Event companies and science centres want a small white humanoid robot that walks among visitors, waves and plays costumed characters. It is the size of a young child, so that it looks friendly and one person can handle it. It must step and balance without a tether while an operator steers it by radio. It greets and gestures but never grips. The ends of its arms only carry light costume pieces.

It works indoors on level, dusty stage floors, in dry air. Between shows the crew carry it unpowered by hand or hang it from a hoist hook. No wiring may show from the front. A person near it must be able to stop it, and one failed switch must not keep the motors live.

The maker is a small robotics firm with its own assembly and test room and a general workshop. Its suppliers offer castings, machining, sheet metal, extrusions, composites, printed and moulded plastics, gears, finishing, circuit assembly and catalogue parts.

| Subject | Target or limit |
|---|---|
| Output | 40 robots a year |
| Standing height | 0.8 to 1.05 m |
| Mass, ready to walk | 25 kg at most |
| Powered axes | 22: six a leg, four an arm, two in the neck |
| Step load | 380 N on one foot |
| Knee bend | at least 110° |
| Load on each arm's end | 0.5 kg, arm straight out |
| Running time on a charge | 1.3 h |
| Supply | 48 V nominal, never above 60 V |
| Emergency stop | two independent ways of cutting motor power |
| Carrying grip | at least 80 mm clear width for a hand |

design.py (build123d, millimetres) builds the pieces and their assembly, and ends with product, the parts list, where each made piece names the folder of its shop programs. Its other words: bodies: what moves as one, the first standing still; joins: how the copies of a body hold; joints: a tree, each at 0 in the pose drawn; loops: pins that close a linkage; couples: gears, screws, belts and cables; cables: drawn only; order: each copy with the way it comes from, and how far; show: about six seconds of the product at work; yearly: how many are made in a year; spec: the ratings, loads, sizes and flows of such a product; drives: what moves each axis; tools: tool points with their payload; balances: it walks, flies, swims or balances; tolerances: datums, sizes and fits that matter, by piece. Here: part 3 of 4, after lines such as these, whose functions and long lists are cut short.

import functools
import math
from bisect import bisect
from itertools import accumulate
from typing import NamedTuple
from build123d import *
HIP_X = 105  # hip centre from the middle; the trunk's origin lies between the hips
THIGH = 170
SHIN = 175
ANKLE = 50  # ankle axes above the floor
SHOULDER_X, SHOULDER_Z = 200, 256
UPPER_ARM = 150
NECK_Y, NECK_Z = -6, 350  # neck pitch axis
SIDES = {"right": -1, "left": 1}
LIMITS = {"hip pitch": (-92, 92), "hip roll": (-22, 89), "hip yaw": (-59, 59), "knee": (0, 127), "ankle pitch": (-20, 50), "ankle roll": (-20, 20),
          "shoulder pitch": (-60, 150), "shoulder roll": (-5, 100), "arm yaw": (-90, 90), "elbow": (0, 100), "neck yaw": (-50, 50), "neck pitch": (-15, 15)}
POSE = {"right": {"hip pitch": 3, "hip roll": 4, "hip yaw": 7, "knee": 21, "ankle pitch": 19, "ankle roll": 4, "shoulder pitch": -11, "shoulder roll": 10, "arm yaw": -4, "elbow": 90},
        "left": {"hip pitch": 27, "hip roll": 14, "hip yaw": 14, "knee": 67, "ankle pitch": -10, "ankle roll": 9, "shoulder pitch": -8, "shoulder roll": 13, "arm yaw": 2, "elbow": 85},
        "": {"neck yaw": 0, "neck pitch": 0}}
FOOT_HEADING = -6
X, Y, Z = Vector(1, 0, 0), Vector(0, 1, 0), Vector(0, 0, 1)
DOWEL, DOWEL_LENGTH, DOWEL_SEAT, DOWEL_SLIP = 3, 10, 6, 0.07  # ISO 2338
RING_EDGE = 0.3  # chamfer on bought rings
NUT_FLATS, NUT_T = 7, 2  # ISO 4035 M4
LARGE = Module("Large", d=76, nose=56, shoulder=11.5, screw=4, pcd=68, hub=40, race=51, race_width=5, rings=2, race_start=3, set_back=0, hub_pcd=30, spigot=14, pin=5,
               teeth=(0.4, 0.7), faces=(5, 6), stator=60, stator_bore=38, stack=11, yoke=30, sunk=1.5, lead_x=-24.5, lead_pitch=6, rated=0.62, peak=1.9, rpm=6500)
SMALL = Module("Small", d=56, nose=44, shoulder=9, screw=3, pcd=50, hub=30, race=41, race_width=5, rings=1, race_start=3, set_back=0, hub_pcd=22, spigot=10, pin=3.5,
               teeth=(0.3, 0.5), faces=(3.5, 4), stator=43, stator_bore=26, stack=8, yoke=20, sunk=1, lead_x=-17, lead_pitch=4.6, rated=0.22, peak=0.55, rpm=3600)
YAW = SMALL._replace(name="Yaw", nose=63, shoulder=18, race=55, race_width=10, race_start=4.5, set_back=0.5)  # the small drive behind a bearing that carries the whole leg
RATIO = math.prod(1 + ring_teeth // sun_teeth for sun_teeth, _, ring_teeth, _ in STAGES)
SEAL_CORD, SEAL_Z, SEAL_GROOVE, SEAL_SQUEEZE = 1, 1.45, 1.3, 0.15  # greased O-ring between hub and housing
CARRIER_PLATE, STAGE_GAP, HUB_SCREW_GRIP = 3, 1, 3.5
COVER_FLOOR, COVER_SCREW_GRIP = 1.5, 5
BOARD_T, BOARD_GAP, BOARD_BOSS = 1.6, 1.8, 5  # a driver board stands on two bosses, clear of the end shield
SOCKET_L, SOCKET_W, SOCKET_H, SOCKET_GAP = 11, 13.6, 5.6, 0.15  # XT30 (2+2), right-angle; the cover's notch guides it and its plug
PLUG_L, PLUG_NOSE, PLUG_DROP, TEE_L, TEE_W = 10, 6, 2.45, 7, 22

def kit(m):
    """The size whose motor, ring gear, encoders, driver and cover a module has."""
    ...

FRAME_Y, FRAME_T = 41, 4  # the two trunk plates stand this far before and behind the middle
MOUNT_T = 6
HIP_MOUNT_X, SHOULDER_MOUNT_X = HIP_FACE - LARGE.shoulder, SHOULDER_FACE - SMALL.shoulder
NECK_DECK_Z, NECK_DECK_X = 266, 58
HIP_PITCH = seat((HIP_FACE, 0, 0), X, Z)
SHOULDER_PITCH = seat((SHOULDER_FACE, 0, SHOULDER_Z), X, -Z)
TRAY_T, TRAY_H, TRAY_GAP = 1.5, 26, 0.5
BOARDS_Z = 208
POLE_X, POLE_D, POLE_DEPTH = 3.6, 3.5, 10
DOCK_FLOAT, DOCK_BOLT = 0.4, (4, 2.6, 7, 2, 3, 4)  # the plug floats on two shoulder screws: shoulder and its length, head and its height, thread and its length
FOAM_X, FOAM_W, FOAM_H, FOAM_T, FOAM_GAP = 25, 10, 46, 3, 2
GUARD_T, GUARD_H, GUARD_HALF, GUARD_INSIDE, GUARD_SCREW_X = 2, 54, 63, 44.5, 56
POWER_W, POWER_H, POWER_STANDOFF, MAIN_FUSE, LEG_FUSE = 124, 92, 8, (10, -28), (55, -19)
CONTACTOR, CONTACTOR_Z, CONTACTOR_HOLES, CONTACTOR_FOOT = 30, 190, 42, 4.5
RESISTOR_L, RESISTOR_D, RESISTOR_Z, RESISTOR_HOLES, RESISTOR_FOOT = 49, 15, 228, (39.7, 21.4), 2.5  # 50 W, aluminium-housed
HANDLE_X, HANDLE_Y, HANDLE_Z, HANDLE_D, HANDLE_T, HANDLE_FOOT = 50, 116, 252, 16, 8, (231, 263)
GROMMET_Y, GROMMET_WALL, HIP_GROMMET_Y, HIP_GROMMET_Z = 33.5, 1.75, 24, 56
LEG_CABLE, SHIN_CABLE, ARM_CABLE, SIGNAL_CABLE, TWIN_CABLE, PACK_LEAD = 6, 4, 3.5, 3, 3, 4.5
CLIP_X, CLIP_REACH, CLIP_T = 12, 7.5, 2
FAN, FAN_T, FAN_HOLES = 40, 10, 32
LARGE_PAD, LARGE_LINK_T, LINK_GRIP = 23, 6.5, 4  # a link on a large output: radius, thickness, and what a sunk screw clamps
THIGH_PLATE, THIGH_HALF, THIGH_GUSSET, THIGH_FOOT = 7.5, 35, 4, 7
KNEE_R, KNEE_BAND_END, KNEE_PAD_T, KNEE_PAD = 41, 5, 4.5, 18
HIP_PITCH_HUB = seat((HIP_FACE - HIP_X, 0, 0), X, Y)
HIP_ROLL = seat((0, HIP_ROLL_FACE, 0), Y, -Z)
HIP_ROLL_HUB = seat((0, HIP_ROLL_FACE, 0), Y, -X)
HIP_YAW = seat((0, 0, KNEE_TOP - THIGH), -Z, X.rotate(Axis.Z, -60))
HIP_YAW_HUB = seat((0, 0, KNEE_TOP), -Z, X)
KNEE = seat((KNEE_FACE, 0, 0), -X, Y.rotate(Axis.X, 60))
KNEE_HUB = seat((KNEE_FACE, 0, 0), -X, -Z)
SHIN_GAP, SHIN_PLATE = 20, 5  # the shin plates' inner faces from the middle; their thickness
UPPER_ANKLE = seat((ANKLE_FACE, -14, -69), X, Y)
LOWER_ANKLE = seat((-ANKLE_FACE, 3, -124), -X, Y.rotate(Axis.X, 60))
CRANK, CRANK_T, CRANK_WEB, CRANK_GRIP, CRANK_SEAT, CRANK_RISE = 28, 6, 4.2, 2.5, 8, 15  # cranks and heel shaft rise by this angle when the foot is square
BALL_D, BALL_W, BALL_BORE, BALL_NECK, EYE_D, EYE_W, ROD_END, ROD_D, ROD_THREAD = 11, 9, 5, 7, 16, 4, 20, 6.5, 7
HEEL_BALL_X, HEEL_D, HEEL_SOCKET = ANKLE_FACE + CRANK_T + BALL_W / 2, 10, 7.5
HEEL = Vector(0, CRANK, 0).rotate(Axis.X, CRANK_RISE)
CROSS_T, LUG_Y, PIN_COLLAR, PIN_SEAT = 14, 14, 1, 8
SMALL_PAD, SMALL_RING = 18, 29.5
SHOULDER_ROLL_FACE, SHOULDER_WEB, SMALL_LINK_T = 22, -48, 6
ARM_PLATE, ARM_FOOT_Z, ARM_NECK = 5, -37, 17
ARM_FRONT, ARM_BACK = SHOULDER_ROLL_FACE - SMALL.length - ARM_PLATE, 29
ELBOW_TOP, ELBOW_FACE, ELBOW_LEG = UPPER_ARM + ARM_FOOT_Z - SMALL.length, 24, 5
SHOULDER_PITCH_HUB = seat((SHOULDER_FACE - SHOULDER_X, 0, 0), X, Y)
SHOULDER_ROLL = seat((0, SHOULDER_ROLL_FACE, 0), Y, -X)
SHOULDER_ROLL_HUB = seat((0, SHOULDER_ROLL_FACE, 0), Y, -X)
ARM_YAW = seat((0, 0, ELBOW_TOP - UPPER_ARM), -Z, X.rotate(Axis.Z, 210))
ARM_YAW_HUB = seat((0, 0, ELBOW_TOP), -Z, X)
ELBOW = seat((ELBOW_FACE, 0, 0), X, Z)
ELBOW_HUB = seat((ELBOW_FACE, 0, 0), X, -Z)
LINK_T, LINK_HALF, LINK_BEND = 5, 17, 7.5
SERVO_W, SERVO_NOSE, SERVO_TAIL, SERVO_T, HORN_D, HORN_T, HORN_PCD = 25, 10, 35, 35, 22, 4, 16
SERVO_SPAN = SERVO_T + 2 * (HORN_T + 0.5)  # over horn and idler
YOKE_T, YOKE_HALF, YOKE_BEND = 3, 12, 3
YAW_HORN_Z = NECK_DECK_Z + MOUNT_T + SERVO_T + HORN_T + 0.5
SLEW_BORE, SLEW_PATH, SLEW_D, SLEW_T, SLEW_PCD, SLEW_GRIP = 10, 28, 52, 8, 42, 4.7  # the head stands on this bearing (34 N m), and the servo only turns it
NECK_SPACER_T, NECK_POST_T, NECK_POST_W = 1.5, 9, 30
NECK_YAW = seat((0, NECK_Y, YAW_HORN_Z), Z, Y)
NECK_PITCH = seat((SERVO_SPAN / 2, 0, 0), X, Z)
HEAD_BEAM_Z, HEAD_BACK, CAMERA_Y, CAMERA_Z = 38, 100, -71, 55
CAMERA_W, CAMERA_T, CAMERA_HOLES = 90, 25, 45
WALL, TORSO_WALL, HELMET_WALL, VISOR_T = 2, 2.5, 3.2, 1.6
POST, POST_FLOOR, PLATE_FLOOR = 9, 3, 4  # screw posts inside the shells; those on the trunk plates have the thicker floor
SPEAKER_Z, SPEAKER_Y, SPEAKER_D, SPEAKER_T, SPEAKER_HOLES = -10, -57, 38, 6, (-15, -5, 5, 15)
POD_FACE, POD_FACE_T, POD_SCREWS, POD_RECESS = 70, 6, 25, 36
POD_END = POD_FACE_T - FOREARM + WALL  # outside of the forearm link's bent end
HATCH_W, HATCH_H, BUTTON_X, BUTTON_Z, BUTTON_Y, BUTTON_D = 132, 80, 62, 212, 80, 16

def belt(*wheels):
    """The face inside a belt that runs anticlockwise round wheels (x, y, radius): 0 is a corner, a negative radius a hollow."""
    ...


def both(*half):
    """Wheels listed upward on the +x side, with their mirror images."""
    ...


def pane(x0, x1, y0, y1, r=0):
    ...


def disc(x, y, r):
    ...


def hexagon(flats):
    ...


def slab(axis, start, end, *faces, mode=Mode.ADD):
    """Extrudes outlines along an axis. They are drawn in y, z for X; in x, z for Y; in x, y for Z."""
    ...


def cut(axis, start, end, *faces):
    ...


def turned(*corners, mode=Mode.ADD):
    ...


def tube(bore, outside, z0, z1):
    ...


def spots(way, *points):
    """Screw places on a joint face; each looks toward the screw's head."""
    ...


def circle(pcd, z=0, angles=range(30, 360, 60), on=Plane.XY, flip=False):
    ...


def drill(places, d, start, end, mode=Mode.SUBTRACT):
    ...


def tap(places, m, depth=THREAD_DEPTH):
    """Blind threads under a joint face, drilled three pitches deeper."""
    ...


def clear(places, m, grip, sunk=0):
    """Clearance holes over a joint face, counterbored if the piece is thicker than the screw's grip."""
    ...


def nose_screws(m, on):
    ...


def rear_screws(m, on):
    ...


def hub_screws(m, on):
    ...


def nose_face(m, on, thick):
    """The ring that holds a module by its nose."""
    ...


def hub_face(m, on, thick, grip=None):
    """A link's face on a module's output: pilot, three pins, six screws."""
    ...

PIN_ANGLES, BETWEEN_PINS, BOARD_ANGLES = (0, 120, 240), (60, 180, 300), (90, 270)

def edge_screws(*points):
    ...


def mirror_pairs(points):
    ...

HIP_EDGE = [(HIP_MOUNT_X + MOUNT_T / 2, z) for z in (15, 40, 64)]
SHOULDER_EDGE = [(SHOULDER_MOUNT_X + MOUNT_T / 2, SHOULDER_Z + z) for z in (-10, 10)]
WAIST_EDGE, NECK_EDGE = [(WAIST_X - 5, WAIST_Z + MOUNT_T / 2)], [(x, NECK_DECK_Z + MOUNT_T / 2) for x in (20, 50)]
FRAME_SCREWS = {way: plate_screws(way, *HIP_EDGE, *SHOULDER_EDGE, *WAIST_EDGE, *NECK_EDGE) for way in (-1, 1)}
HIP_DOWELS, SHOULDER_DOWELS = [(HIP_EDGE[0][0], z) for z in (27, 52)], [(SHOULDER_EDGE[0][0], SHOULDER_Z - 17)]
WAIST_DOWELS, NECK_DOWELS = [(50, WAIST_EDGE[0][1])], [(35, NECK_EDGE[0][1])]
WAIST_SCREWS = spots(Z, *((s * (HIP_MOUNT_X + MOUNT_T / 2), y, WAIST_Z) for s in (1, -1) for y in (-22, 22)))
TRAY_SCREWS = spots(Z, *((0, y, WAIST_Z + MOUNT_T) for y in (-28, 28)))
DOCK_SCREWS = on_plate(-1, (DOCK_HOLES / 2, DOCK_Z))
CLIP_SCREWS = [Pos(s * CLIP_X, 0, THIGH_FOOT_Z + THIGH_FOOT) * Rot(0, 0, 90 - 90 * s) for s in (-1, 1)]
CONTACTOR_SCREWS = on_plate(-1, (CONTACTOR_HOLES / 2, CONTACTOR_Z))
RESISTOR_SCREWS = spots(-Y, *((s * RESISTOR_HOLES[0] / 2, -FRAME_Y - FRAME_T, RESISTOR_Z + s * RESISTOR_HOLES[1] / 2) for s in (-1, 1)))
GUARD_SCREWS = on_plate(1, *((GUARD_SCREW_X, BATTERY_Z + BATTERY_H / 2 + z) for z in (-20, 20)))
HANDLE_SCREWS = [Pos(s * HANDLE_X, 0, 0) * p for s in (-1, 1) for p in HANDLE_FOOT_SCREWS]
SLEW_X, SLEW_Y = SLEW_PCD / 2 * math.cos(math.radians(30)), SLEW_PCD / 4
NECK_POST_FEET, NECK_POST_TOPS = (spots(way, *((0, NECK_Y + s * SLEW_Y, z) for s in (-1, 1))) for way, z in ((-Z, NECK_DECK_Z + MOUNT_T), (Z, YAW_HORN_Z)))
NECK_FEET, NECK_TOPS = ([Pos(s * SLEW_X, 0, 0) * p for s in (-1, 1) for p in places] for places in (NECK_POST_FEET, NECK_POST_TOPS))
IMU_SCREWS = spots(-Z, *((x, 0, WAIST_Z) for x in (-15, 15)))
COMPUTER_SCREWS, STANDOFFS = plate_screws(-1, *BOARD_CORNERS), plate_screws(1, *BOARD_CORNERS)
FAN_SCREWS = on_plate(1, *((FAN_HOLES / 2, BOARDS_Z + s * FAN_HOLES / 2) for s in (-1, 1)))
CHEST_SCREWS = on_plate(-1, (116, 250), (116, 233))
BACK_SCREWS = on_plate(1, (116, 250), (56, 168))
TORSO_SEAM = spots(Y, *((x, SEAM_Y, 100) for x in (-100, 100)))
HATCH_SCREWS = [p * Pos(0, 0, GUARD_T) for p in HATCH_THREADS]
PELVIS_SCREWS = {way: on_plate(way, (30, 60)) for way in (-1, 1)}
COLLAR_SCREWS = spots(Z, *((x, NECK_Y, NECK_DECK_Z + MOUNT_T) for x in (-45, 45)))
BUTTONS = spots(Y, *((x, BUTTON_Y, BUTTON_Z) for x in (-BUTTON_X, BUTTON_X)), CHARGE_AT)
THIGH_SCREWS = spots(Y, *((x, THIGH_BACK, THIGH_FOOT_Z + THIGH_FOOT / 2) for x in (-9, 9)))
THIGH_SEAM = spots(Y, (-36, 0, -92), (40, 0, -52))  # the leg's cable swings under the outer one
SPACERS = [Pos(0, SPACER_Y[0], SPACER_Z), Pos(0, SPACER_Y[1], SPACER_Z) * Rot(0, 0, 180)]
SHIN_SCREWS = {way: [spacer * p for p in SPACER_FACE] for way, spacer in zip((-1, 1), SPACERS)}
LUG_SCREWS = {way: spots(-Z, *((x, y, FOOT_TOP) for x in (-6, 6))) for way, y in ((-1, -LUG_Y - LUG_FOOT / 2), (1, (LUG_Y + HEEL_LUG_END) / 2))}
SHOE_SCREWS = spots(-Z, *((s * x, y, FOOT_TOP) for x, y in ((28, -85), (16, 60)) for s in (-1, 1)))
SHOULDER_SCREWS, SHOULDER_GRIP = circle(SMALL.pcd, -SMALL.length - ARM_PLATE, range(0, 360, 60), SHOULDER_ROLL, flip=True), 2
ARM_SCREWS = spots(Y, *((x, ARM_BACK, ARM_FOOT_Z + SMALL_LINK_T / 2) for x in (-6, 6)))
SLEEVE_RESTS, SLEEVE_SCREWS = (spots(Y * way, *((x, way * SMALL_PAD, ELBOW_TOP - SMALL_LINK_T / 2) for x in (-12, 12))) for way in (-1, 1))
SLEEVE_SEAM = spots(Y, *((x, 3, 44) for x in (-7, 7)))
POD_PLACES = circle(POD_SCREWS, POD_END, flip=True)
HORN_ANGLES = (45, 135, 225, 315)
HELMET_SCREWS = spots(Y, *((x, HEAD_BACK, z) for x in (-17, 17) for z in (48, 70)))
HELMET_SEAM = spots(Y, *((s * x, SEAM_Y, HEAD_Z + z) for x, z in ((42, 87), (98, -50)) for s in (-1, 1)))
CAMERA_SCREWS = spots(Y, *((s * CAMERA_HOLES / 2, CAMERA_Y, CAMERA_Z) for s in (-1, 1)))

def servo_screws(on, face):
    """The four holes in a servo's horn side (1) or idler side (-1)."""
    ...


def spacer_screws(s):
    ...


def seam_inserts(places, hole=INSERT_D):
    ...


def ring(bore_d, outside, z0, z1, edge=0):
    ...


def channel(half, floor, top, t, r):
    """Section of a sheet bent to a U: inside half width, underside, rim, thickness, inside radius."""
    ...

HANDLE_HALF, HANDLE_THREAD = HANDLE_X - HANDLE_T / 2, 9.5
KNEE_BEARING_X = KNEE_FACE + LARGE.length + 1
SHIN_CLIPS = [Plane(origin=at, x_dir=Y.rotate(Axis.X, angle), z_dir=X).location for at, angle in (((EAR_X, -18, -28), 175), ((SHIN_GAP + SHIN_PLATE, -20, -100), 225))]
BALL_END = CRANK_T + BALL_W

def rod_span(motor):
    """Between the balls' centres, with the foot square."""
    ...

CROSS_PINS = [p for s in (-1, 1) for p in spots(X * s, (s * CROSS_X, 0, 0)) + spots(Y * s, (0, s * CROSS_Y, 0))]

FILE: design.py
def make_arm_frame():
    """Holds the shoulder roll and arm yaw modules by their rear faces."""
    plate, foot_top, root = ARM_FRONT + ARM_PLATE, ARM_FOOT_Z + SMALL_LINK_T, 3.2
    with BuildPart() as frame:
        slab("Y", ARM_FRONT, plate, belt(*both((ARM_NECK, ARM_FOOT_Z, 0), (ARM_NECK + root, -26, -root), (0, 0, SMALL_RING))))
        slab("Z", ARM_FOOT_Z, foot_top, belt(*both((ARM_NECK, ARM_FRONT, 0), (ARM_NECK + root, plate, -root), (0, 0, SMALL_RING), (12, ARM_BACK - 4, 4))))
        cut("Y", ARM_FRONT, plate, disc(0, 0, 18))
        cut("Z", ARM_FOOT_Z, foot_top, disc(0, 0, 17))
        clear(rear_screws(SMALL, SHOULDER_ROLL), 3, ARM_PLATE)
        clear(rear_screws(SMALL, ARM_YAW), 3, SMALL_LINK_T)
        drill(SHOULDER_SCREWS, 3, 0, -ARM_PLATE)
        tap(ARM_SCREWS, 3)
    return frame.part


def make_elbow_bracket():
    near, pad = ELBOW_FACE - SMALL.shoulder, ELBOW_TOP - SMALL_LINK_T
    with BuildPart() as bracket:
        slab("X", near, near + ELBOW_LEG, belt((0, 0, SMALL_RING), (SMALL_PAD, pad, 0), (-SMALL_PAD, pad, 0)))
        slab("X", -SMALL_PAD, near + ELBOW_LEG, pane(-SMALL_PAD, SMALL_PAD, pad, ELBOW_TOP))
        cut("X", near, ELBOW_FACE, pane(-10, 10, 33, 52, 5.5))
        nose_face(SMALL, ELBOW, ELBOW_LEG)
        hub_face(SMALL, ARM_YAW_HUB, SMALL_LINK_T)
        tap(SLEEVE_RESTS + SLEEVE_SCREWS, 3)  # both edges: the bracket serves either arm
    return bracket.part


def make_forearm_link():
    """A strip on the elbow's output, bent over at the pod's face."""
    x, z = ELBOW_FACE - LINK_BEND, POD_END + LINK_T + LINK_BEND
    with BuildPart() as link:
        slab("Y", -LINK_HALF, LINK_HALF, belt((0, POD_END, 0), (x, z, LINK_BEND + LINK_T), (ELBOW_FACE + LINK_T, 0, 0), (ELBOW_FACE, 0, 0), (x, z, -LINK_BEND), (0, POD_END + LINK_T, 0)))
        slab("X", ELBOW_FACE, ELBOW_FACE + LINK_T, disc(0, 0, LINK_HALF))
        slab("Z", POD_END, POD_END + LINK_T, belt((0, 0, LINK_HALF), (x, -LINK_HALF, 0), (x, LINK_HALF, 0)))
        hub_face(SMALL, ELBOW_HUB, LINK_T)
        drill(POD_PLACES, 3, 0, -LINK_T)
    return link.part


# ================================================================ neck and head
def servo_case():
    with BuildPart() as case:
        slab("Z", (SERVO_T - SERVO_SPAN) / 2, (-SERVO_T - SERVO_SPAN) / 2, pane(-SERVO_NOSE, SERVO_TAIL, -SERVO_W / 2, SERVO_W / 2, 2))
        drill([Location()], 6.1, 0, -SERVO_SPAN)
        drill(servo_screws(Plane.XY, 1) + servo_screws(Plane.XY, -1), 2, 0, -6)
    return case.part


def horn_screws(face):
    return circle(HORN_PCD, 0 if face > 0 else -SERVO_SPAN, HORN_ANGLES, flip=face < 0)


def servo_horn():
    """Horn, shaft and idler."""
    with BuildPart() as horn:
        turned((0, 0), (HORN_D, 0), (HORN_D, -HORN_T), (6, -HORN_T), (6, HORN_T - SERVO_SPAN), (HORN_D, HORN_T - SERVO_SPAN), (HORN_D, -SERVO_SPAN), (0, -SERVO_SPAN))
        drill(horn_screws(1) + horn_screws(-1), 3, 0, -HORN_T)
    return horn.part


SLEW_Z = YAW_HORN_Z - NECK_Z
YOKE_FLOOR = SLEW_Z + SLEW_T + NECK_SPACER_T


def make_neck_post():
    """One each side of the yaw servo, under the neck bearing."""
    foot = NECK_DECK_Z + MOUNT_T
    with BuildPart() as post:
        slab("X", -NECK_POST_T / 2, NECK_POST_T / 2, pane(NECK_Y - NECK_POST_W / 2, NECK_Y + NECK_POST_W / 2, foot, YAW_HORN_Z))
        cut("X", -NECK_POST_T, NECK_POST_T, pane(NECK_Y - 7, NECK_Y + 7, foot + 5, YAW_HORN_Z - 5, 5.5))
        tap(NECK_POST_FEET + NECK_POST_TOPS, 3)
    return post.part


def neck_bearing(outer):
    with BuildPart() as part:
        if outer:
            add(ring(SLEW_PATH + 0.1, SLEW_D, 0, SLEW_T, RING_EDGE))
            clear(circle(SLEW_PCD), 3, SLEW_GRIP, SLEW_T - SLEW_GRIP)
        else:
            add(ring(SLEW_BORE, SLEW_PATH, 0, SLEW_T, RING_EDGE))
            clear(circle(HORN_PCD, angles=HORN_ANGLES), 3, SLEW_T)
    return part.part


def make_neck_spacer():
    with BuildPart() as spacer:
        tube(0, 2 * YOKE_HALF, 0, NECK_SPACER_T)
        clear(circle(HORN_PCD, angles=HORN_ANGLES), 3, NECK_SPACER_T)
    return spacer.part


def make_neck_yoke():
    with BuildPart() as yoke:
        slab("Y", -YOKE_HALF, YOKE_HALF, channel(SERVO_SPAN / 2, YOKE_FLOOR, 0, YOKE_T, YOKE_BEND))
        for s in (-1, 1):
            slab("X", s * SERVO_SPAN / 2, s * (SERVO_SPAN / 2 + YOKE_T), disc(0, 0, YOKE_HALF))
            clear([NECK_PITCH.location * p for p in horn_screws(s)], 3, YOKE_T)
        clear(circle(HORN_PCD, YOKE_FLOOR, HORN_ANGLES), 3, YOKE_T)
    return yoke.part


def make_head_frame():
    half, cheek = SERVO_T / 2, 3
    with BuildPart() as frame:
        slab("Z", HEAD_BEAM_Z, HEAD_BEAM_Z + 4, pane(-half - cheek, half + cheek, CAMERA_Y, HEAD_BACK))
        for s in (-1, 1):
            slab("X", s * half, s * (half + cheek), belt((-14, 14, 0), (14, 14, 0), (30, HEAD_BEAM_Z, 0), (-30, HEAD_BEAM_Z, 0)))
            clear(servo_screws(NECK_PITCH, s), 2, cheek)
        slab("X", -1.5, 1.5, belt((CAMERA_Y, HEAD_BEAM_Z, 0), (HEAD_BACK, HEAD_BEAM_Z, 0), (HEAD_BACK, 74, 0), (CAMERA_Y, 58, 0)))
        slab("Y", CAMERA_Y, CAMERA_Y + 4, pane(-29, 29, HEAD_BEAM_Z, CAMERA_Z + 8, 3))
        slab("Y", HEAD_BACK - 11, HEAD_BACK, pane(-23, 23, HEAD_BEAM_Z, 77, 3))
        cut("Z", HEAD_BEAM_Z, HEAD_BEAM_Z + 4, *(pane(*sorted((s * 5, s * 15)), y0, y1, 4) for s in (-1, 1) for y0, y1 in ((-58, -26), (26, 78))))
        clear(CAMERA_SCREWS, 3, 4)
        seam_inserts(HELMET_SCREWS)
    return frame.part


def camera():
    with BuildPart() as unit:
        slab("Y", CAMERA_Y, CAMERA_Y - CAMERA_T, belt(*((s * (CAMERA_W - CAMERA_T) / 2, CAMERA_Z, CAMERA_T / 2) for s in (1, -1))))
        cut("Y", CAMERA_Y - CAMERA_T, CAMERA_Y - CAMERA_T + 1, *(disc(x, CAMERA_Z, 5) for x in (-25, 0, 25)))
        drill(CAMERA_SCREWS, 3, 0, -6)
    return unit.part


# ================================================================ standard screws
def shoulder_screw(shoulder, length, head, height, m, thread):
    """Its head bears at z = 0."""
    with BuildPart() as part:
        turned((0, -length - thread), (m, -length - thread, 0.12 * m), (m, -length), (shoulder, -length, 0.2), (shoulder, 0), (head, 0), (head, height, 0.3), (0, height))
        cut("Z", height, 0.3 * height, hexagon(2.5))
    return part.part


def dowel():
    with BuildPart() as pin:
        turned((0, 0), (DOWEL, 0, 0.3), (DOWEL, DOWEL_LENGTH, 0.3), (0, DOWEL_LENGTH))
    return pin.part


def lock_nut():
    with BuildPart() as nut:
        slab("Z", 0, NUT_T, hexagon(NUT_FLATS) - disc(0, 0, 2))
        turned((0, 0), (8.1, 0, 0.5), (8.1, NUT_T, 0.5), (0, NUT_T), mode=Mode.INTERSECT)
    return nut.part


def screw(standard, m, length):
    head, height, key = {"ISO4762": {2: (3.8, 2, 1.5), 2.5: (4.5, 2.5, 2), 3: (5.5, 3, 2.5)}, "ISO7380": {3: (5.7, 1.65, 2), 4: (7.6, 2.2, 2.5)}}[standard][m]
    crown = [(head, height, 0.1 * m)] if standard == "ISO4762" else [(head, 0.15 * height), (0.88 * head, 0.5 * height), (0.5 * head, height)]
    with BuildPart() as part:
        turned((0, -length), (m, -length, 0.12 * m), (m, 0), (head, 0), *crown, (0, height))
        with BuildSketch(Plane.XY.offset(height)):
            RegularPolygon(key / 2, 6, major_radius=False)
        extrude(amount=-0.6 * height, mode=Mode.SUBTRACT)
    return part.part


def turn(axis, angle):
    return Location((0, 0, 0), tuple(axis), angle)


def toward(place, way):
    return (place * Pos(way)).position - place.position


def sided(place, s):
    """A place on the left limb, or the same place on the right one."""
    plane = Plane(place) if isinstance(place, Location) else place
    flip = lambda v: (s * v.X, v.Y, v.Z)
    return Plane(origin=flip(plane.origin), x_dir=flip(plane.x_dir), z_dir=flip(plane.z_dir)).location

def chain(side):
    """Each axis: name, the link it stands on, the link it moves, where it lies in the first, and its direction."""
    s = SIDES[side]
    rows = [("hip pitch", "", "hip", (s * HIP_X, 0, 0), -X), ("hip roll", "hip", "thigh", (0, 0, 0), -Y * s), ("hip yaw", "thigh", "knee bracket", (0, 0, -THIGH), Z * s),
            ("knee", "knee bracket", "shin", (0, 0, 0), X), ("ankle pitch", "shin", "ankle", (0, 0, -SHIN), -X), ("ankle roll", "ankle", "foot", (0, 0, 0), -Y * s),
            ("shoulder pitch", "", "shoulder", (s * SHOULDER_X, 0, SHOULDER_Z), -X), ("shoulder roll", "shoulder", "upper arm", (0, 0, 0), -Y * s),
            ("arm yaw", "upper arm", "elbow bracket", (0, 0, -UPPER_ARM), Z * s), ("elbow", "elbow bracket", "forearm", (0, 0, 0), -X)]
    return {f"{side} {axis}": (f"{side} {on}" if on else "trunk", f"{side} {moves}", at, way, POSE[side][axis], LIMITS[axis]) for axis, on, moves, at, way in rows}


AXES = {**chain("right"), **chain("left"),
        "neck yaw": ("trunk", "neck", (0, NECK_Y, NECK_Z), Z, POSE[""]["neck yaw"], LIMITS["neck yaw"]),
        "neck pitch": ("neck", "head", (0, 0, 0), -X, POSE[""]["neck pitch"], LIMITS["neck pitch"])}
LINKS = {"trunk": Location()}
for on, moves, at, way, angle, _ in AXES.values():
    LINKS[moves] = LINKS[on] * Pos(at) * turn(way, angle)
STANCE = Pos(0, 0, ANKLE) * Rot(0, 0, FOOT_HEADING) * LINKS["right foot"].inverse()
LINKS = {name: STANCE * place for name, place in LINKS.items()}


def ankle_linkage(side, level, motor):
    """Turns a crank until its rod reaches the heel shaft, and lays the rod between the two balls."""
    s = SIDES[side]
    face, out = LINKS[f"{side} shin"] * sided(motor, s), s * motor.z_dir.X
    heel = (LINKS[f"{side} foot"] * Pos(HEEL + X * out * HEEL_BALL_X)).position
    local = (face.inverse() * Pos(heel)).position - Z * (CRANK_T + BALL_W / 2)
    swing = math.acos((local.length ** 2 + CRANK ** 2 - rod_span(motor) ** 2) / (2 * CRANK * math.hypot(local.X, local.Y)))
    crank = face * Rot(0, 0, math.degrees(math.atan2(local.Y, local.X) + out * swing))
    top = (crank * Pos(CRANK, 0, CRANK_T + BALL_W / 2)).position
    along, across = (top - heel).normalized(), toward(face, Z) + toward(LINKS[f"{side} foot"], X * out)
    LINKS[f"{side} {level} crank"] = crank
    LINKS[f"{side} {level} rod"] = Plane(origin=(top + heel) / 2, x_dir=across - along * across.dot(along), z_dir=along).location


ANKLE_MOTORS = {"upper": UPPER_ANKLE, "lower": LOWER_ANKLE}
for side in SIDES:
    for level, motor in ANKLE_MOTORS.items():
        ankle_linkage(side, level, motor)

# ================================================================ putting it together
PLACES, BODIES, JOINS, JOINTS, COUPLES, DRIVES, LOOPS, CABLES, SCREW_SIZES = {}, {"trunk": []}, [], [], [], [], [], [], {}


def numbers(v, digits=4):
    return [round(c, digits) + 0.0 for c in v]


def copy(piece, link, place=Location(), body=None):
    """One more copy of a piece, at a place in a link."""
    PLACES.setdefault(piece, []).append(LINKS[link] * place)
    name = f"{piece}-{len(PLACES[piece])}"
    BODIES.setdefault(body or link, []).append(name)
    return name


def put(copies, link=None, way=None, travel=60):
    step = {"put": [copies] if isinstance(copies, str) else list(copies)}
    return step | {"from": numbers(toward(LINKS[link], way), 6), "travel": travel} if link else step


def group(name, steps, link=None, way=None, travel=60):
    return [{"group": name, "steps": steps}, put(f"@{name}", link, way, travel)]


def screws(m, length, link, places, grip, s=1, standard=None, travel=30, piece=None):
    """One step: screws that look the same way, their heads a grip above the joint face. All that go into metal are set with thread locker."""
    standard = standard or ("ISO7380" if m >= 3 else "ISO4762")
    piece = piece or f"{'Button' if standard == 'ISO7380' else 'Cap'} screw M{m}x{length}"
    SCREW_SIZES[piece] = (standard, m, length)
    places = [sided(p, s) for p in places]
    return put([copy(piece, link, p * Pos(0, 0, grip)) for p in places], link, toward(places[0], Z), travel)


def inserts(host, link, places, how, s=1):
    names = [copy("Bonded insert" if how == "glue" else "Insert", link, sided(p, s)) for p in places]
    JOINS.extend([name, host, how] for name in names)
    return put(names, link, toward(places[0], Z), 20)


def pressed(piece, host, link, places, travel=20):
    """One step: copies that go into their host along each place's z."""
    names = [copy(piece, link, p) for p in places]
    JOINS.extend([name, host, "press"] for name in names)
    return put(names, link, toward(places[0], -Z), travel)


def ball_bearing(size, outer_link, outer_place, inner_link, body=None):
    place = LINKS[outer_link] * outer_place
    return copy(f"Bearing {size} outer", outer_link, outer_place), copy(f"Bearing {size} inner", inner_link, LINKS[inner_link].inverse() * place, body)


def hinge(name, on, moves, place, way, travel=None):
    JOINTS.append({"name": name, "type": "hinge", "on": on, "moves": moves, "at": numbers(place.position), "axis": numbers(toward(place, way), 6)} | ({"range": list(travel)} if travel else {}))


for name, (on, moves, at, way, angle, (low, high)) in AXES.items():
    hinge(name, on, moves, LINKS[moves], way, (low - angle, high - angle))
MOTORS, COVERS, MODULES = {}, {}, []


def kit_shift(m):
    return Pos(0, 0, kit(m).gear_start - m.gear_start)


def board_place(m):
    return Pos(0, 0, -m.board) * Rot(180, 0, 0)


def socket_place(m):
    return board_place(m) * Pos(m.socket_end, 0, BOARD_T)


def module(joint, m, s, case, case_seat, out, out_seat, cover=None):
    """The steps that build one joint module, whose housing is on one link and whose output is on the next."""
    a, b, rotor, n = sided(case_seat, s), sided(out_seat, s), f"{joint} rotor", kit(m).name
    front, rear, far, inside = toward(a, Z), toward(a, -Z), m.length + 15, a * kit_shift(m)
    shell, hub, seal = copy(f"{m.name} housing", case, a), copy(f"{m.name} hub", out, b), copy(f"{n} seal", out, b * Pos(0, 0, -SEAL_Z))
    races = [[copy(f"{m.name} roller bearing {part}", link, place * Pos(0, 0, -k * m.race_width)) for part, link, place in (("outer", case, a), ("inner", out, b))] for k in range(m.rings)]
    gear, planets, pinion = copy(f"{n} ring gear", case, inside), copy(f"{m.name} planet carrier", out, b), copy(f"{n} sun", case, inside, rotor)
    first, second = (ball_bearing("688", case, a * Pos(0, 0, -depth - 5), case, rotor) for depth in (m.gear_end + 1, m.rear_bearing))
    coils, magnets, shaft = copy(f"{n} stator", case, inside), copy(f"{n} rotor", case, inside, rotor), copy(f"{n} rotor shaft", case, inside, rotor)
    shield, rod = copy(f"{n} end shield", case, inside), copy(f"{n} encoder rod", out, b * kit_shift(m))
    rotor_magnet, output_magnet = copy("Rotor encoder magnet", case, a * Pos(0, 0, -m.shaft_end), rotor), copy("Output encoder magnet", out, b * Pos(0, 0, -m.shaft_end))
    board, socket, lid = copy(f"{n} driver board", case, a * board_place(m)), copy("Bus socket", case, a * socket_place(m)), copy(cover or f"{n} cover", case, inside)
    JOINS.extend([*([outer, shell, "press"] for outer, _ in races), *([inner, hub, "press"] for _, inner in races), [gear, shell, "press"], [first[0], gear, "glue"], [first[1], shaft, "press"], [second[1], shaft, "press"],
                  [pinion, shaft, "glue"], [coils, shell, "glue"], [shield, shell, "glue"], [magnets, shaft, "glue"], [rotor_magnet, shaft, "glue"], [rod, hub, "glue"], [output_magnet, rod, "glue"], [socket, board, "solder"]])
    driven = next(j for j in JOINTS if j["name"] == joint)
    JOINTS.append({"name": rotor, "type": "hinge", "on": case, "moves": rotor, "at": numbers((LINKS[case] * a).position), "axis": driven["axis"]})
    COUPLES.append({"follows": rotor, "drive": joint, "ratio": RATIO if driven["on"] == case else -RATIO, "between": [pinion, planets], "unit": True})
    MOTORS[joint], COVERS[joint] = [coils, magnets], lid
    MODULES.append((m, case, a))
    output = [put(race, case, front if m is YAW else rear, far) for race in races] + [put(copy("Yaw bearing nut", case, a), case, front, 15) for _ in range(m is YAW)]
    return [put(shell), *output, put([gear, planets, pinion], case, rear, far), *group(f"{joint} hub", [put(hub), put(seal, case, front, 10)], case, front, 25),
            screws(2.5, 6, out, circle(m.hub_pcd, -m.race_end, BETWEEN_PINS, out_seat), HUB_SCREW_GRIP, s),
            put(coils, case, rear, far), *group(f"{joint} rotor", [put(shaft), put(magnets, case, rear, 30), put(second, case, rear, 30), put(first, case, front, 30)], case, rear, far),
            put(shield, case, rear, 30), put(rotor_magnet, case, rear, 20), put(rod, case, front, far), put(output_magnet, case, rear, 20),
            *group(f"{joint} driver", [put(board), put(socket, case, rear, 15)], case, rear, 20),
            screws(2, 5, case, circle(m.driver_pcd, -m.board, BOARD_ANGLES, case_seat, True), BOARD_T, s),
            put(lid, case, rear, 20), screws(2, 10, case, circle(m.pcd, -m.housing_end, BETWEEN_PINS, case_seat, True), COVER_SCREW_GRIP, s)]


def plug_in(joint, m, case, place):
    """Plugs the limb's cable into the module that was built last. At the hip, clips and grommets beside the plug take the cable's pull; elsewhere a tie does."""
    tee = joint.endswith(("hip pitch", "hip roll"))
    plug = copy("Tee plug" if tee else "Bus plug", case, place * socket_place(m))
    JOINS.append([plug, f"Bus socket-{len(PLACES['Bus socket'])}", "press"])
    steps = [put(plug, case, toward(place, X), PLUG_NOSE + 2)]
    if not tee:
        tie = copy(f"{kit(m).name} plug tie", case, place * kit_shift(m))
        JOINS.append([tie, COVERS[joint], "tie"])
        steps.append(put(tie) | {"in_place": "tied"})
    return steps


def by_nose(joint, m, s, case, case_seat, out, out_seat, grip, cover=None):
    """A module goes nose first into its ring and is screwed there."""
    steps, place = module(joint, m, s, case, case_seat, out, out_seat, cover), sided(case_seat, s)
    return [*group(f"{joint} module", steps, case, toward(place, -Z), 70), screws(m.screw, 12 if grip > 5 else 10, case, nose_screws(m, case_seat), grip, s), *plug_in(joint, m, case, place)]


def by_rear(joint, m, s, case, case_seat, out, out_seat, grip):
    """A module is plugged in, is stood on its rear cover, and screws go through that into the housing."""
    steps, place = module(joint, m, s, case, case_seat, out, out_seat), sided(case_seat, s)
    return [*group(f"{joint} module", steps + plug_in(joint, m, case, place), case, toward(place, Z), 80), screws(m.screw, 20 if m is SMALL else 22, case, rear_screws(m, case_seat), grip, s)]


def clip(piece, link, place, s):
    return [put(copy(piece, link, sided(place, s)), link, toward(sided(place, s), Z), 20), screws(3, 6, link, [place], CLIP_T, s)]


def about(axis, s):
    """Turns a piece that both limbs share end for end on the right one."""
    return turn(axis, 90 - 90 * s)


def cover_step(piece, link, way, places, travel=80, grip=POST_FLOOR, length=8):
    return [put(copy(piece, link), link, Y * way, travel), screws(3, length, link, places, grip, travel=50)]


def clamshell(name, front, back, link, places, seam):
    """The back half is screwed to the link, and the front half to the back."""
    half = copy(front, link)
    return [*cover_step(back, link, 1, places), *group(name, [put(half), inserts(half, link, seam, "press")], link, -Y, 80), screws(3, 8, link, seam, POST_FLOOR, travel=60)]


def framed(name, piece, place, edge, dowels, fittings):
    """A mount or deck gets its dowels and fittings, is set on the front plate, and is screwed to it. Edge and dowels are given as x and z."""
    t = "trunk"
    host = copy(piece, t, place)
    pins = [pressed("Dowel", host, t, spots(-Y * way, *((x, way * (FRAME_Y + DOWEL_LENGTH - DOWEL_SEAT), z) for x, z in dowels))) for way in (-1, 1)]
    return [*group(name, [put(host), *pins, *fittings], t, Y, 110), screws(3, 10, t, edge_screws(*edge)[:len(edge)], FRAME_T)]


def trunk():
    t = "trunk"
    steps = [put(copy("Front plate", t)), put([copy("Battery plug", t), *(copy("Plug contact", t, Pos(s * POLE_X, 0, 0)) for s in (-1, 1))], t, -Y, 30),
             put([copy("Plug screw", t, p * Pos(0, 0, DOCK_BOLT[1])) for p in DOCK_SCREWS], t, -Y, 20),
             put(copy("Contactor", t), t, -Y, 20), screws(3, 8, t, CONTACTOR_SCREWS, CONTACTOR_FOOT, travel=50), put(copy("Brake resistor", t), t, -Y, 20), screws(3, 6, t, RESISTOR_SCREWS, RESISTOR_FOOT)]
    for side, s in SIDES.items():
        own = lambda points: [(s * x, z) for x, z in points]
        hip = [put([copy("Leg grommet", t, p) for p in spots(X * s, *((s * HIP_MOUNT_X, y, HIP_GROMMET_Z) for y in (-HIP_GROMMET_Y, HIP_GROMMET_Y)))], t, X * s, 15),
               *by_nose(f"{side} hip pitch", LARGE, s, t, HIP_PITCH, f"{side} hip", HIP_PITCH_HUB, MOUNT_T)]
        shoulder = [put(copy("Arm grommet", t, spots(X * s, (s * SHOULDER_MOUNT_X, GROMMET_Y, SHOULDER_Z))[0]), t, X * s, 15),
                    *by_nose(f"{side} shoulder pitch", SMALL, s, t, SHOULDER_PITCH, f"{side} shoulder", SHOULDER_PITCH_HUB, MOUNT_T)]
        steps += framed(f"{side} hip drive", "Hip mount", about(Z, s), own(HIP_EDGE), own(HIP_DOWELS), hip)
        steps += framed(f"{side} shoulder drive", "Shoulder mount", about(Z, s), own(SHOULDER_EDGE), own(SHOULDER_DOWELS), shoulder)
    waist = [put(copy("Inertial unit", t), t, -Z, 20), screws(3, 8, t, IMU_SCREWS, 3), put(copy("Battery tray", t), t, Z, 40), screws(3, 6, t, TRAY_SCREWS, TRAY_T)]
    steps += [*framed("waist", "Waist deck", Location(), mirror_pairs(WAIST_EDGE), mirror_pairs(WAIST_DOWELS), waist), screws(3, 12, t, WAIST_SCREWS, MOUNT_T),
              put(copy("Computer", t), t, Y, 110), screws(3, 10, t, COMPUTER_SCREWS, FRAME_T)]
    MOTORS["neck yaw"] = [copy("Servo case", t, NECK_YAW.location), copy("Servo horn", "neck", Pos(0, 0, SLEW_Z))]
    neck = [put(MOTORS["neck yaw"], t, Z, 30), screws(2, 10, t, servo_screws(NECK_YAW, -1), MOUNT_T), put([copy("Neck post", t, Pos(s * SLEW_X, 0, 0)) for s in (-1, 1)], t, Z, 50), screws(3, 12, t, NECK_FEET, MOUNT_T),
            put([copy("Neck bearing outer", t, Pos(0, NECK_Y, YAW_HORN_Z)), copy("Neck bearing inner", "neck", Pos(0, 0, SLEW_Z))], t, Z, 20), screws(3, 10, t, NECK_TOPS, SLEW_GRIP)]
    steps += framed("neck drive", "Neck deck", Location(), mirror_pairs(NECK_EDGE), mirror_pairs(NECK_DOWELS), neck)
    plate, pillars = copy("Back plate", t), [p * Pos(0, 0, FRAME_T) * Rot(180, 0, 0) for p in STANDOFFS]
    back = [put(plate), pressed("Standoff", plate, t, pillars),  # self-clinching; their heads lie sunk in the plate
            put([copy("Handle lug", t, Pos(s * HANDLE_X, 0, 0)) for s in (-1, 1)], t, Y, 20), screws(4, 12, t, HANDLE_SCREWS, FRAME_T),
            put(copy("Power board", t, POWER_PLACE), t, -Y, 20), screws(3, 6, t, [p * Pos(0, 0, FRAME_T + POWER_STANDOFF) for p in pillars], BOARD_T),
            put(copy("Fan", t), t, Y, 20), screws(3, 14, t, FAN_SCREWS, FAN_T, standard="ISO4762")]
    steps += [*group("back frame", back, t, Y, 90), screws(3, 10, t, FRAME_SCREWS[1], FRAME_T)]
    cover, cone = copy("Pelvis front", t), copy("Speaker", t, spots(Y, (0, SPEAKER_Y, SPEAKER_Z))[0])
    JOINS.append([cone, cover, "glue"])
    steps += [*group("pelvis front", [put(cover), put(cone, t, Y, 80)], t, -Y, 90), screws(3, 8, t, PELVIS_SCREWS[-1], PLATE_FLOOR), *cover_step("Pelvis back", t, 1, PELVIS_SCREWS[1], 90, PLATE_FLOOR)]
    for side, s in SIDES.items():
        hip, shoulder = f"{side} hip", f"{side} shoulder"
        steps += [put(copy("Hip bracket", hip, about(Y, s)), hip, X * s, 60), screws(4, 12, hip, hub_screws(LARGE, HIP_PITCH_HUB), LINK_GRIP, s, travel=80),
                  put(copy("Shoulder bracket", shoulder, about(Y, s)), shoulder, X * s, 30), screws(3, 10, shoulder, hub_screws(SMALL, SHOULDER_PITCH_HUB), LINK_GRIP, s, travel=100)]
    return steps


POWER_PLACE = Plane(origin=(0, FRAME_Y - POWER_STANDOFF, BOARDS_Z), x_dir=X, z_dir=-Y).location


def leg(side):
    s, hip, thigh, knee, shin, ankle, foot = SIDES[side], *(f"{side} {link}" for link in ("hip", "thigh", "knee bracket", "shin", "ankle", "foot"))
    steps = [put(copy("Thigh frame", thigh)), *by_rear(f"{side} hip yaw", YAW, s, thigh, HIP_YAW, knee, HIP_YAW_HUB, THIGH_FOOT), *(step for p in CLIP_SCREWS for step in clip("Thigh clip", thigh, p, s)),
             *by_rear(f"{side} hip roll", LARGE, s, thigh, HIP_ROLL, hip, HIP_ROLL_HUB, THIGH_PLATE),
             put(copy("Knee bracket", knee, about(Z, s)), knee, -Z, 30), screws(3, 12, knee, hub_screws(YAW, HIP_YAW_HUB), KNEE_PAD_T, s, travel=100),
             *by_nose(f"{side} knee", LARGE, s, knee, KNEE, shin, KNEE_HUB, MOUNT_T, "Knee cover")]
    cross, pins = copy("Ankle cross", ankle), [copy("Ankle pin", ankle, p) for p in CROSS_PINS]
    JOINS.extend([pin, cross, "press"] for pin in pins)
    for level, name, out in (("lower", "inner", -s), ("upper", "outer", s)):
        crank, motor = f"{side} {level} crank", ANKLE_MOTORS[level]
        hinge(crank, shin, crank, LINKS[crank], Z * out)
        plate = copy(f"{side.capitalize()} {name} shin plate", shin)
        half = [put(plate), pressed("Ankle bush", plate, shin, spots(X * out, (out * SHIN_GAP, 0, -SHIN))), *by_nose(crank, SMALL, s, shin, motor, crank, sided_plane(s), SHIN_PLATE)]
        if name == "inner":
            half += [put([copy("Shin spacer", shin, p) for p in SPACERS], shin, X * s, 20), screws(3, 10, shin, spacer_screws(out), SHIN_PLATE)]
            steps += [*group(f"{side} inner shin", half, shin, X * out, 70), screws(4, 12, shin, hub_screws(LARGE, KNEE_HUB), LINK_GRIP, s),
                      *group(f"{side} cross", [put(cross), *(put(pin, ankle, toward(p, Z), 20) for pin, p in zip(pins, CROSS_PINS))], shin, X * s, 60)]
        else:
            rings = ball_bearing("6802", shin, spots(X * s, (s * KNEE_BEARING_X, 0, 0))[0], knee)
            JOINS.extend([[rings[0], plate, "press"], [rings[1], COVERS[f"{side} knee"], "press"]])
            half += [step for p in SHIN_CLIPS for step in clip("Shin clip", shin, p, s)]
            steps += [*group(f"{side} outer shin", [*half, put(rings, shin, -X * s, 20)], shin, X * out, 70), screws(3, 10, shin, spacer_screws(out), SHIN_PLATE)]
    for piece, way in (("Toe lug", -1), ("Heel lug", 1)):
        lug = copy(piece, foot)
        parts = [put(lug), pressed("Ankle bush", lug, foot, spots(Y * way, (0, way * LUG_Y, 0)))]
        if way > 0:
            shaft = copy("Heel shaft", foot, spots(X, HEEL)[0])
            JOINS.append([shaft, lug, "press"])
            parts.append(put(shaft, foot, X, 50))
        steps += group(f"{side} {piece.lower()}", parts, foot, Y * way, 50)
    for level, motor in ANKLE_MOTORS.items():
        crank, rod, out, half = f"{side} {level} crank", f"{side} {level} rod", s * motor.z_dir.X, rod_span(motor) / 2
        top, heel = Pos(CRANK, 0, CRANK_T + BALL_W / 2), spots(X * out, HEEL + X * out * HEEL_BALL_X)[0]
        ends = [put([copy("Rod end", rod, eye), copy("Rod end ball", link, place)], rod, toward(eye, Z), 20) for eye, link, place in ((Pos(0, 0, half), crank, top), (Pos(0, 0, -half) * Rot(180, 0, 0), foot, heel))]
        lever = copy("Crank", crank)
        steps += [*group(crank, [put(lever), pressed("Crank pin", lever, crank, [Pos(CRANK, 0, 0)], 25)], crank, Z, 20), screws(3, 8, crank, hub_screws(SMALL, Plane.XY), CRANK_GRIP),
                  *group(rod, [put(copy("Long rod" if level == "upper" else "Short rod", rod)), put(copy("Lock nut", rod, Pos(0, 0, ROD_END - half)), rod, -Z, 20), *ends], crank, Z, 30),
                  put(copy("Lock nut", crank, Pos(CRANK, 0, BALL_END)), crank, Z, 15), put(copy("Heel screw", foot, heel * Pos(0, 0, BALL_W / 2)), foot, X * out, 30)]
        JOINTS.append({"name": rod, "type": "ball", "on": crank, "moves": rod, "at": numbers((LINKS[crank] * top).position), "axis": numbers(toward(LINKS[crank], Z), 6)})
        LOOPS.append({"type": "ball", "between": [rod, foot], "at": numbers((LINKS[foot] * heel).position), "axis": numbers(toward(LINKS[foot], X), 6)})
    steps += cover_step("Shin front", shin, -1, SHIN_SCREWS[-1]) + cover_step("Shin back", shin, 1, SHIN_SCREWS[1])
    shoe, plate, sole = copy("Shoe", foot), copy("Foot plate", foot), copy("Sole", foot)
    JOINS.append([sole, plate, "glue"])
    steps += [*group(f"{side} shoe", [put(shoe), inserts(shoe, foot, SHOE_SCREWS, "press"), put(plate, foot, -Z, 20), screws(3, 8, foot, SHOE_SCREWS, 3.5)], foot, -Z, 60),
              screws(4, 10, foot, LUG_SCREWS[-1] + LUG_SCREWS[1], 3.5), put(sole, foot, -Z, 30)]
    return [*group(f"{side} leg", steps, hip, -Y, 150), screws(4, 12, hip, hub_screws(LARGE, HIP_ROLL_HUB), LINK_GRIP, s)]


def sided_plane(s):
    """A crank's own frame is its module's output face on either leg."""
    return Plane(sided(Plane.XY, s))


def arm(side):
    s, shoulder, upper, elbow, fore = SIDES[side], *(f"{side} {link}" for link in ("shoulder", "upper arm", "elbow bracket", "forearm"))
    steps = [put(copy("Arm frame", upper)), *by_rear(f"{side} arm yaw", SMALL, s, upper, ARM_YAW, elbow, ARM_YAW_HUB, SMALL_LINK_T),
             *by_rear(f"{side} shoulder roll", SMALL, s, upper, SHOULDER_ROLL, shoulder, SHOULDER_ROLL_HUB, ARM_PLATE),
             put(copy("Elbow bracket", elbow, about(Z, s)), elbow, -Z, 30), screws(3, 12, elbow, hub_screws(SMALL, ARM_YAW_HUB), SMALL_LINK_T, s, travel=110),
             *by_nose(f"{side} elbow", SMALL, s, elbow, ELBOW, fore, ELBOW_HUB, ELBOW_LEG)]
    steps += clamshell(f"{side} sleeve", "Sleeve front", "Sleeve back", elbow, SLEEVE_SCREWS, SLEEVE_SEAM)
    steps += [put(copy("Forearm link", fore, about(Z, s)), fore, X * s, 60), screws(3, 10, fore, hub_screws(SMALL, ELBOW_HUB), LINK_T, s),
              put(copy("Pod shell", fore), fore, -Z, 210), put(copy("Pod face", fore, Pos(0, 0, POD_END - WALL) * Rot(180, 0, 0)), fore, -Z, 20), screws(3, 10, fore, POD_PLACES, WALL + POD_FACE_T - 2, piece="Pod screw")]
    return [*group(f"{side} arm", steps, shoulder, -Y, 150), screws(3, 10, shoulder, hub_screws(SMALL, SHOULDER_ROLL_HUB), LINK_GRIP, s)]


def head():
    frame = copy("Head frame", "head")
    MOTORS["neck pitch"] = [copy("Servo case", "head", NECK_PITCH.location), copy("Servo horn", "neck", NECK_PITCH.location)]
    inside = [put(frame), inserts(frame, "head", HELMET_SCREWS, "press"), put(MOTORS["neck pitch"], "head", -Z, 50), *(screws(2, 8, "head", servo_screws(NECK_PITCH, s), 3) for s in (-1, 1)),
              put(copy("Camera", "head"), "head", -Y, 20), screws(3, 8, "head", CAMERA_SCREWS, 4)]
    steps = [put(copy("Neck spacer", "neck", Pos(0, 0, SLEW_Z + SLEW_T)), "neck", Z, 20), put(copy("Neck yoke", "neck"), "neck", Z, 30),
             screws(3, 16, "neck", circle(HORN_PCD, YOKE_FLOOR, HORN_ANGLES), YOKE_T, travel=70),
             put(copy("Collar", "trunk"), "trunk", Z, 110), screws(3, 8, "trunk", COLLAR_SCREWS, POST_FLOOR, travel=60), *group("head frame", inside, "head", Z, 60),
             *(screws(3, 6, "neck", [NECK_PITCH.location * p for p in horn_screws(s)], YOKE_T) for s in (-1, 1))]
    front, visor = copy("Helmet front", "head"), copy("Visor", "head")
    JOINS.append([visor, front, "glue"])
    return steps, [*cover_step("Helmet back", "head", 1, HELMET_SCREWS, travel=150),
                   *group("face", [put(front), inserts(front, "head", HELMET_SEAM, "glue"), put(visor, "head", -Y, 80)], "head", -Y, 150), screws(3, 8, "head", HELMET_SEAM, POST_FLOOR, travel=110)]


def torso_shells():
    t = "trunk"
    chest, back = copy("Chest shell", t), [put(copy("Back shell", t))]
    for piece, place in zip(("Power button", "Stop button", "Charge socket"), BUTTONS):
        back += [put(copy(piece, t, place), t, Y, 40), put(copy("Panel nut", t, place * Pos(0, 0, -POST_FLOOR - 3)), t, -Y, 90)]
    guard, pads = copy("Battery guard", t), [copy("Foam pad", t, Pos(s * FOAM_X, 0, 0)) for s in (-1, 1)]
    JOINS.extend([pad, guard, "glue"] for pad in pads)
    bar = spots(X, (0, HANDLE_Y, HANDLE_Z))[0]
    return [*group("chest", [put(chest), inserts(chest, t, TORSO_SEAM, "glue")], t, -Y, 150), screws(3, 8, t, CHEST_SCREWS, PLATE_FLOOR, travel=60),
            *group("back", back, t, Y, 150), screws(3, 8, t, BACK_SCREWS, PLATE_FLOOR, travel=100), screws(3, 8, t, TORSO_SEAM, POST_FLOOR, travel=100),
            put(copy("Handle bar", t, bar), t, Y, 30), *(screws(4, 16, t, spots(X, (HANDLE_HALF, HANDLE_Y, HANDLE_Z)), HANDLE_T, s) for s in (-1, 1)),
            put(copy("Battery", t), t, Y, 170), *group("guard", [put(guard), put(pads, t, -Y, 50)], t, Y, 80), screws(3, 6, t, GUARD_SCREWS, GUARD_T, travel=60),
            put(copy("Battery hatch", t), t, Y, 80), screws(3, 10, t, HATCH_SCREWS, PLATE_FLOOR, travel=50)]


ORDER = trunk()
neck_steps, helmet_steps = head()
ORDER += neck_steps + leg("right") + leg("left") + arm("right") + arm("left")
for side, s in SIDES.items():
    ORDER += clamshell(f"{side} thigh cover", f"{side.capitalize()} thigh front", f"{side.capitalize()} thigh back", f"{side} thigh", THIGH_SCREWS, [sided(p, s) for p in THIGH_SEAM])
ORDER += torso_shells() + helmet_steps
for side in SIDES:
    name, upper = side.capitalize(), f"{side} upper arm"
    ORDER += cover_step(f"{name} shoulder front", upper, -1, SHOULDER_SCREWS, grip=SHOULDER_GRIP, length=6) + cover_step(f"{name} shoulder back", upper, 1, ARM_SCREWS)

# Rated and peak torque at the joint (N m) and speed (rpm): the motor's, through 36:1 at nine tenths, which the reducers' teeth bear; the neck's are the servos'.
# Both ankle motors work on both ankle axes: pitch one to one, roll over the heel shaft's longer arm. Each axis lists one of them
RATINGS = {"hip pitch": (20, 60, 180), "hip roll": (20, 60, 180), "hip yaw": (7, 17, 100), "knee": (20, 60, 180), "ankle pitch": (12, 34, 100), "ankle roll": (8, 20, 70),
           "shoulder pitch": (7, 17, 100), "shoulder roll": (7, 17, 100), "arm yaw": (7, 17, 100), "elbow": (7, 17, 100), "neck yaw": (1, 3, 40), "neck pitch": (1, 3, 40)}
for name in AXES:
    side, _, axis = name.partition(" ")
    rated, peak, rpm = RATINGS.get(axis) or RATINGS[name]
    motor, partner = {"ankle pitch": ("upper", "ankle roll"), "ankle roll": ("lower", "ankle pitch")}.get(axis, (None, None))
    DRIVES.append({"joint": name, "by": MOTORS[f"{side} {motor} crank" if motor else name], "rated": rated, "peak": peak, "speed": 6 * rpm, "brake": False} | ({"with": f"{side} {partner}"} if motor else {}))


# ================================================================ cables
# Sockets on the power board: x, and height from its middle
POWER_PORTS = {"battery": (20, -39), "contactor": (0, -39), "coil": (-22, -40), "right leg": (-51, -39), "left leg": (51, -39), "right arm": (-55, 4), "left arm": (55, 4), "computer": (16, 38),
               "neck": (-22, 39), "fan": (36, 40), "power button": (-56, 21), "stop button": (56, 21), "charge": (-45, 17), "brake plus": (-55, 40), "brake": (55, 40)}


def cable(d, *stops, s=1, finish="black rubber"):
    """Stops are (link, point) or (link, point, direction); a stop without a direction takes it from its neighbours."""
    side = {1: "left", -1: "right"}[s]
    flip = lambda v: Vector(s * Vector(v).X, Vector(v).Y, Vector(v).Z)
    links = [link if link in LINKS else f"{side} {link}" for link, *_ in stops]
    points = [(LINKS[link] * Pos(flip(stop[1]))).position for link, stop in zip(links, stops)]
    ways = [toward(LINKS[link], flip(stop[2])) if len(stop) > 2 else (points[k] - points[k - 1]).normalized() + (points[k + 1] - points[k]).normalized() for k, (link, stop) in enumerate(zip(links, stops))]
    CABLES.append({"d": d, "finish": finish, "through": [[link, numbers(p, 2), numbers(way.normalized(), 3)] for link, p, way in zip(links, points, ways)]})


def via(link, *points):
    return [(link, p) for p in points]


def plug(link, m, on, lead, d, leaving=True):
    """Where a cable meets a module's plug: "out" from the rim, from the "rear", from the "front" along the housing, or at a side (-1 or 1)."""
    rear, beside = -m.board - BOARD_T - SOCKET_H, (m.d + d) / 2 + 0.4
    point, way = {"out": ((m.socket_end + PLUG_L, 0, rear + d / 2), X), "rear": ((m.socket_end + PLUG_L / 2, 0, rear), -Z), "front": ((beside, 0, rear + SOCKET_H + PLUG_DROP), Z),
                  **{side: ((beside, side * SOCKET_W / 2, rear + d / 2), Y * side) for side in (-1, 1)}}[lead]
    return link, on.from_local_coords(point), toward(on.location, way) * (1 if leaving else -1)


def tee(link, on, side, way):
    return link, on.from_local_coords((LARGE.socket_end + PLUG_L + TEE_L / 2 - 1, side * TEE_W / 2, -(LARGE.housing_end + LARGE.length) / 2)), way


def held(link, clip_place, d, way):
    return link, (clip_place * Pos(CLIP_REACH, 0, CLIP_T + d / 2)).position, toward(clip_place, Y * way)


def grommet_stops(x, y, z, way=1):
    return [("trunk", (x + along, y, z), X * way) for along in (-1, MOUNT_T + 1)[::way]]


def port(name, leaving=True, aside=0):
    x, z = POWER_PORTS[name]
    return "trunk", (x + aside, FRAME_Y - POWER_STANDOFF - BOARD_T, BOARDS_Z + z), -Y if leaving else Y


# Rails. Battery: 48 V (54.6 full), 40 A, through the pack's protection, the panel plug and the power board's 40 A fuse; the controller holds the sum of the drives under that.
#   Motors: 48 V through the contactor and, behind it, the board's transistors with their precharge. Each has its own closed contact in the stop button, and the computer reads both back.
#     One fused outlet a limb: legs 35 A on 2 x 2.5 mm2 as far as the knee (a large drive draws 27 A at its peak, a small one 4.3), arms 7 A on 2 x 0.5 mm2.
#     Braking: what the pack doesn't take goes through the chopper into the 3.3 ohm resistor on the front plate, from 57.8 V (17 A).
#   12 V, 5 A, behind a 5 A fuse of its own and switched by the power button: computer, neck servos, fan, contactor coil. 5 V from the computer: camera, inertial unit. 12 V and 3.3 V: made on each driver board.
#   Charging: 54.6 V, 2.5 A, from the socket in the back through a fuse and a diode. The frame is tied to ground at one point, by a plated screw hole of the power board.
# Each leg: one cable (48 V and CAN) from driver to driver: hip pitch, hip roll with a branch to hip yaw, knee, lower ankle, upper ankle.
# Each arm likewise: shoulder pitch, shoulder roll, arm yaw, elbow. Each driver feeds its stator by three leads, reads its thermistor by a pair, and reads both
#   encoder magnets by the two sensors on its underside. No joint has a brake.
# Each CAN chain has 120 ohm at both ends: in the computer's port, and on its last driver (upper ankle, elbow), whose solder jumper is closed.
# Neck: one servo bus from the power board through the yaw servo to the pitch servo. The four CAN chains and the servo bus reach
#   the computer in its supply cable. Camera, inertial unit and speaker each have a cable to the computer; fan and buttons to the power board.
# Each axis has slack for its travel; the loops of hip and shoulder hang inside the torso, the knee's cable lies in a bow behind the hip yaw module, and the ankles' cable crosses the knee on its axis.
t = "trunk"

for s in SIDES.values():
    cable(LEG_CABLE, port("left leg"), *via(t, (56, 6, 162), (68, -12, 128), (80, -23, 74)), *grommet_stops(HIP_MOUNT_X, -HIP_GROMMET_Y, HIP_GROMMET_Z, -1), *via(t, (21, -24, 52)),
          tee(t, HIP_PITCH, 1, (-0.5, 1, -0.3)), s=s)
    cable(LEG_CABLE, tee(t, HIP_PITCH, -1, (0.5, 1, 0.3)), *via(t, (21, 24, 52)), *grommet_stops(HIP_MOUNT_X, HIP_GROMMET_Y, HIP_GROMMET_Z),
          *via(t, (78, 19, 69), (82, 9, 116), (83, 34, 132), (86, 57, 115), (89, 43, 65)), *via("hip", (-40, 60, 10), (-36, 70, -19)), *via("thigh", (-18, 55, -47), (-16, 32, -57)),
          held("thigh", CLIP_SCREWS[0], LEG_CABLE, 1), tee("thigh", HIP_ROLL, 1, (0.7, -0.4, 0.6)), s=s)
    cable(LEG_CABLE, tee("thigh", HIP_ROLL, -1, (0.7, 0.4, -0.6)), held("thigh", CLIP_SCREWS[1], LEG_CABLE, 1), *via("thigh", (22, 19, -56), (21, 30, -60), (18, 37, -69), (4, 38, -96), (3, 39, -109), (8, 36, -122)),
          *via("knee bracket", (25, 23, 37)), plug("knee bracket", LARGE, KNEE, "out", LEG_CABLE, False), s=s)
    cable(SHIN_CABLE, ("thigh", tee("", HIP_ROLL, -1, X)[1] + Vector(-4, 0, -TEE_L / 2 - 1), -Z), plug("thigh", YAW, HIP_YAW, "rear", SHIN_CABLE, False), s=s)
    cable(SHIN_CABLE, (*plug("knee bracket", LARGE, KNEE, "rear", SHIN_CABLE)[:2], (1, -0.8, -0.6)), *via("knee bracket", (45, 8, 15)), *via("shin", (41, -13, -6)),
          held("shin", SHIN_CLIPS[0], SHIN_CABLE, 1), *via("shin", (41, -33, -46), (34, -37, -82)), held("shin", SHIN_CLIPS[1], SHIN_CABLE, 1), *via("shin", (34, -8, -113), (32, 11, -104)),
          plug("shin", SMALL, LOWER_ANKLE, "rear", SHIN_CABLE, False), s=s)
    cable(SHIN_CABLE, plug("shin", SMALL, LOWER_ANKLE, "front", SHIN_CABLE), plug("shin", SMALL, UPPER_ANKLE, -1, SHIN_CABLE, False), s=s)
    cable(ARM_CABLE, port("left arm"), *via(t, (59, 15, 206), (79, 2, 205)), plug(t, SMALL, SHOULDER_PITCH, "out", ARM_CABLE, False), s=s)
    cable(ARM_CABLE, plug(t, SMALL, SHOULDER_PITCH, "front", ARM_CABLE), *via(t, (109, 11, 226), (109, 32, 248)), *grommet_stops(SHOULDER_MOUNT_X, GROMMET_Y, SHOULDER_Z),
          *via(t, (142, 33, 247), (124, 35, 211), (123, 13, 209), (136, 9, 230)), *via("shoulder", (-55, 12, -20), (-36, 25, -24)), *via("upper arm", (-28, 16, -19), (-30, -4, -6)),
          plug("upper arm", SMALL, SHOULDER_ROLL, "front", ARM_CABLE, False), s=s)
    cable(ARM_CABLE, plug("upper arm", SMALL, SHOULDER_ROLL, -1, ARM_CABLE), *via("upper arm", (-28, -18, -24)), ("upper arm", ARM_YAW.from_local_coords((SMALL_RING + ARM_CABLE / 2, 0, -SMALL.length)), -Z), s=s)
    cable(ARM_CABLE, plug("upper arm", SMALL, ARM_YAW, "front", ARM_CABLE), *via("upper arm", (-30, -8, -61), (-28, 14, -72), (-22, 19, -88)), *via("elbow bracket", (-23, 2, 42)),
          plug("elbow bracket", SMALL, ELBOW, "out", ARM_CABLE, False), s=s)
    cable(SIGNAL_CABLE, (t, (RESISTOR_L / 2 + 10, -FRAME_Y - FRAME_T - RESISTOR_D / 2, RESISTOR_Z), X), *via(t, (62, -54, 236), (74, -40, 246), (64, 0, 250)), port("brake", False), s=s)
    cable(SIGNAL_CABLE, (t, (BUTTON_X, BUTTON_Y - 24, BUTTON_Z), -Y + Z), *via(t, (65, 50, 225), (81, 35, 248), (69, 16, 240)), port("stop button", False), s=s)
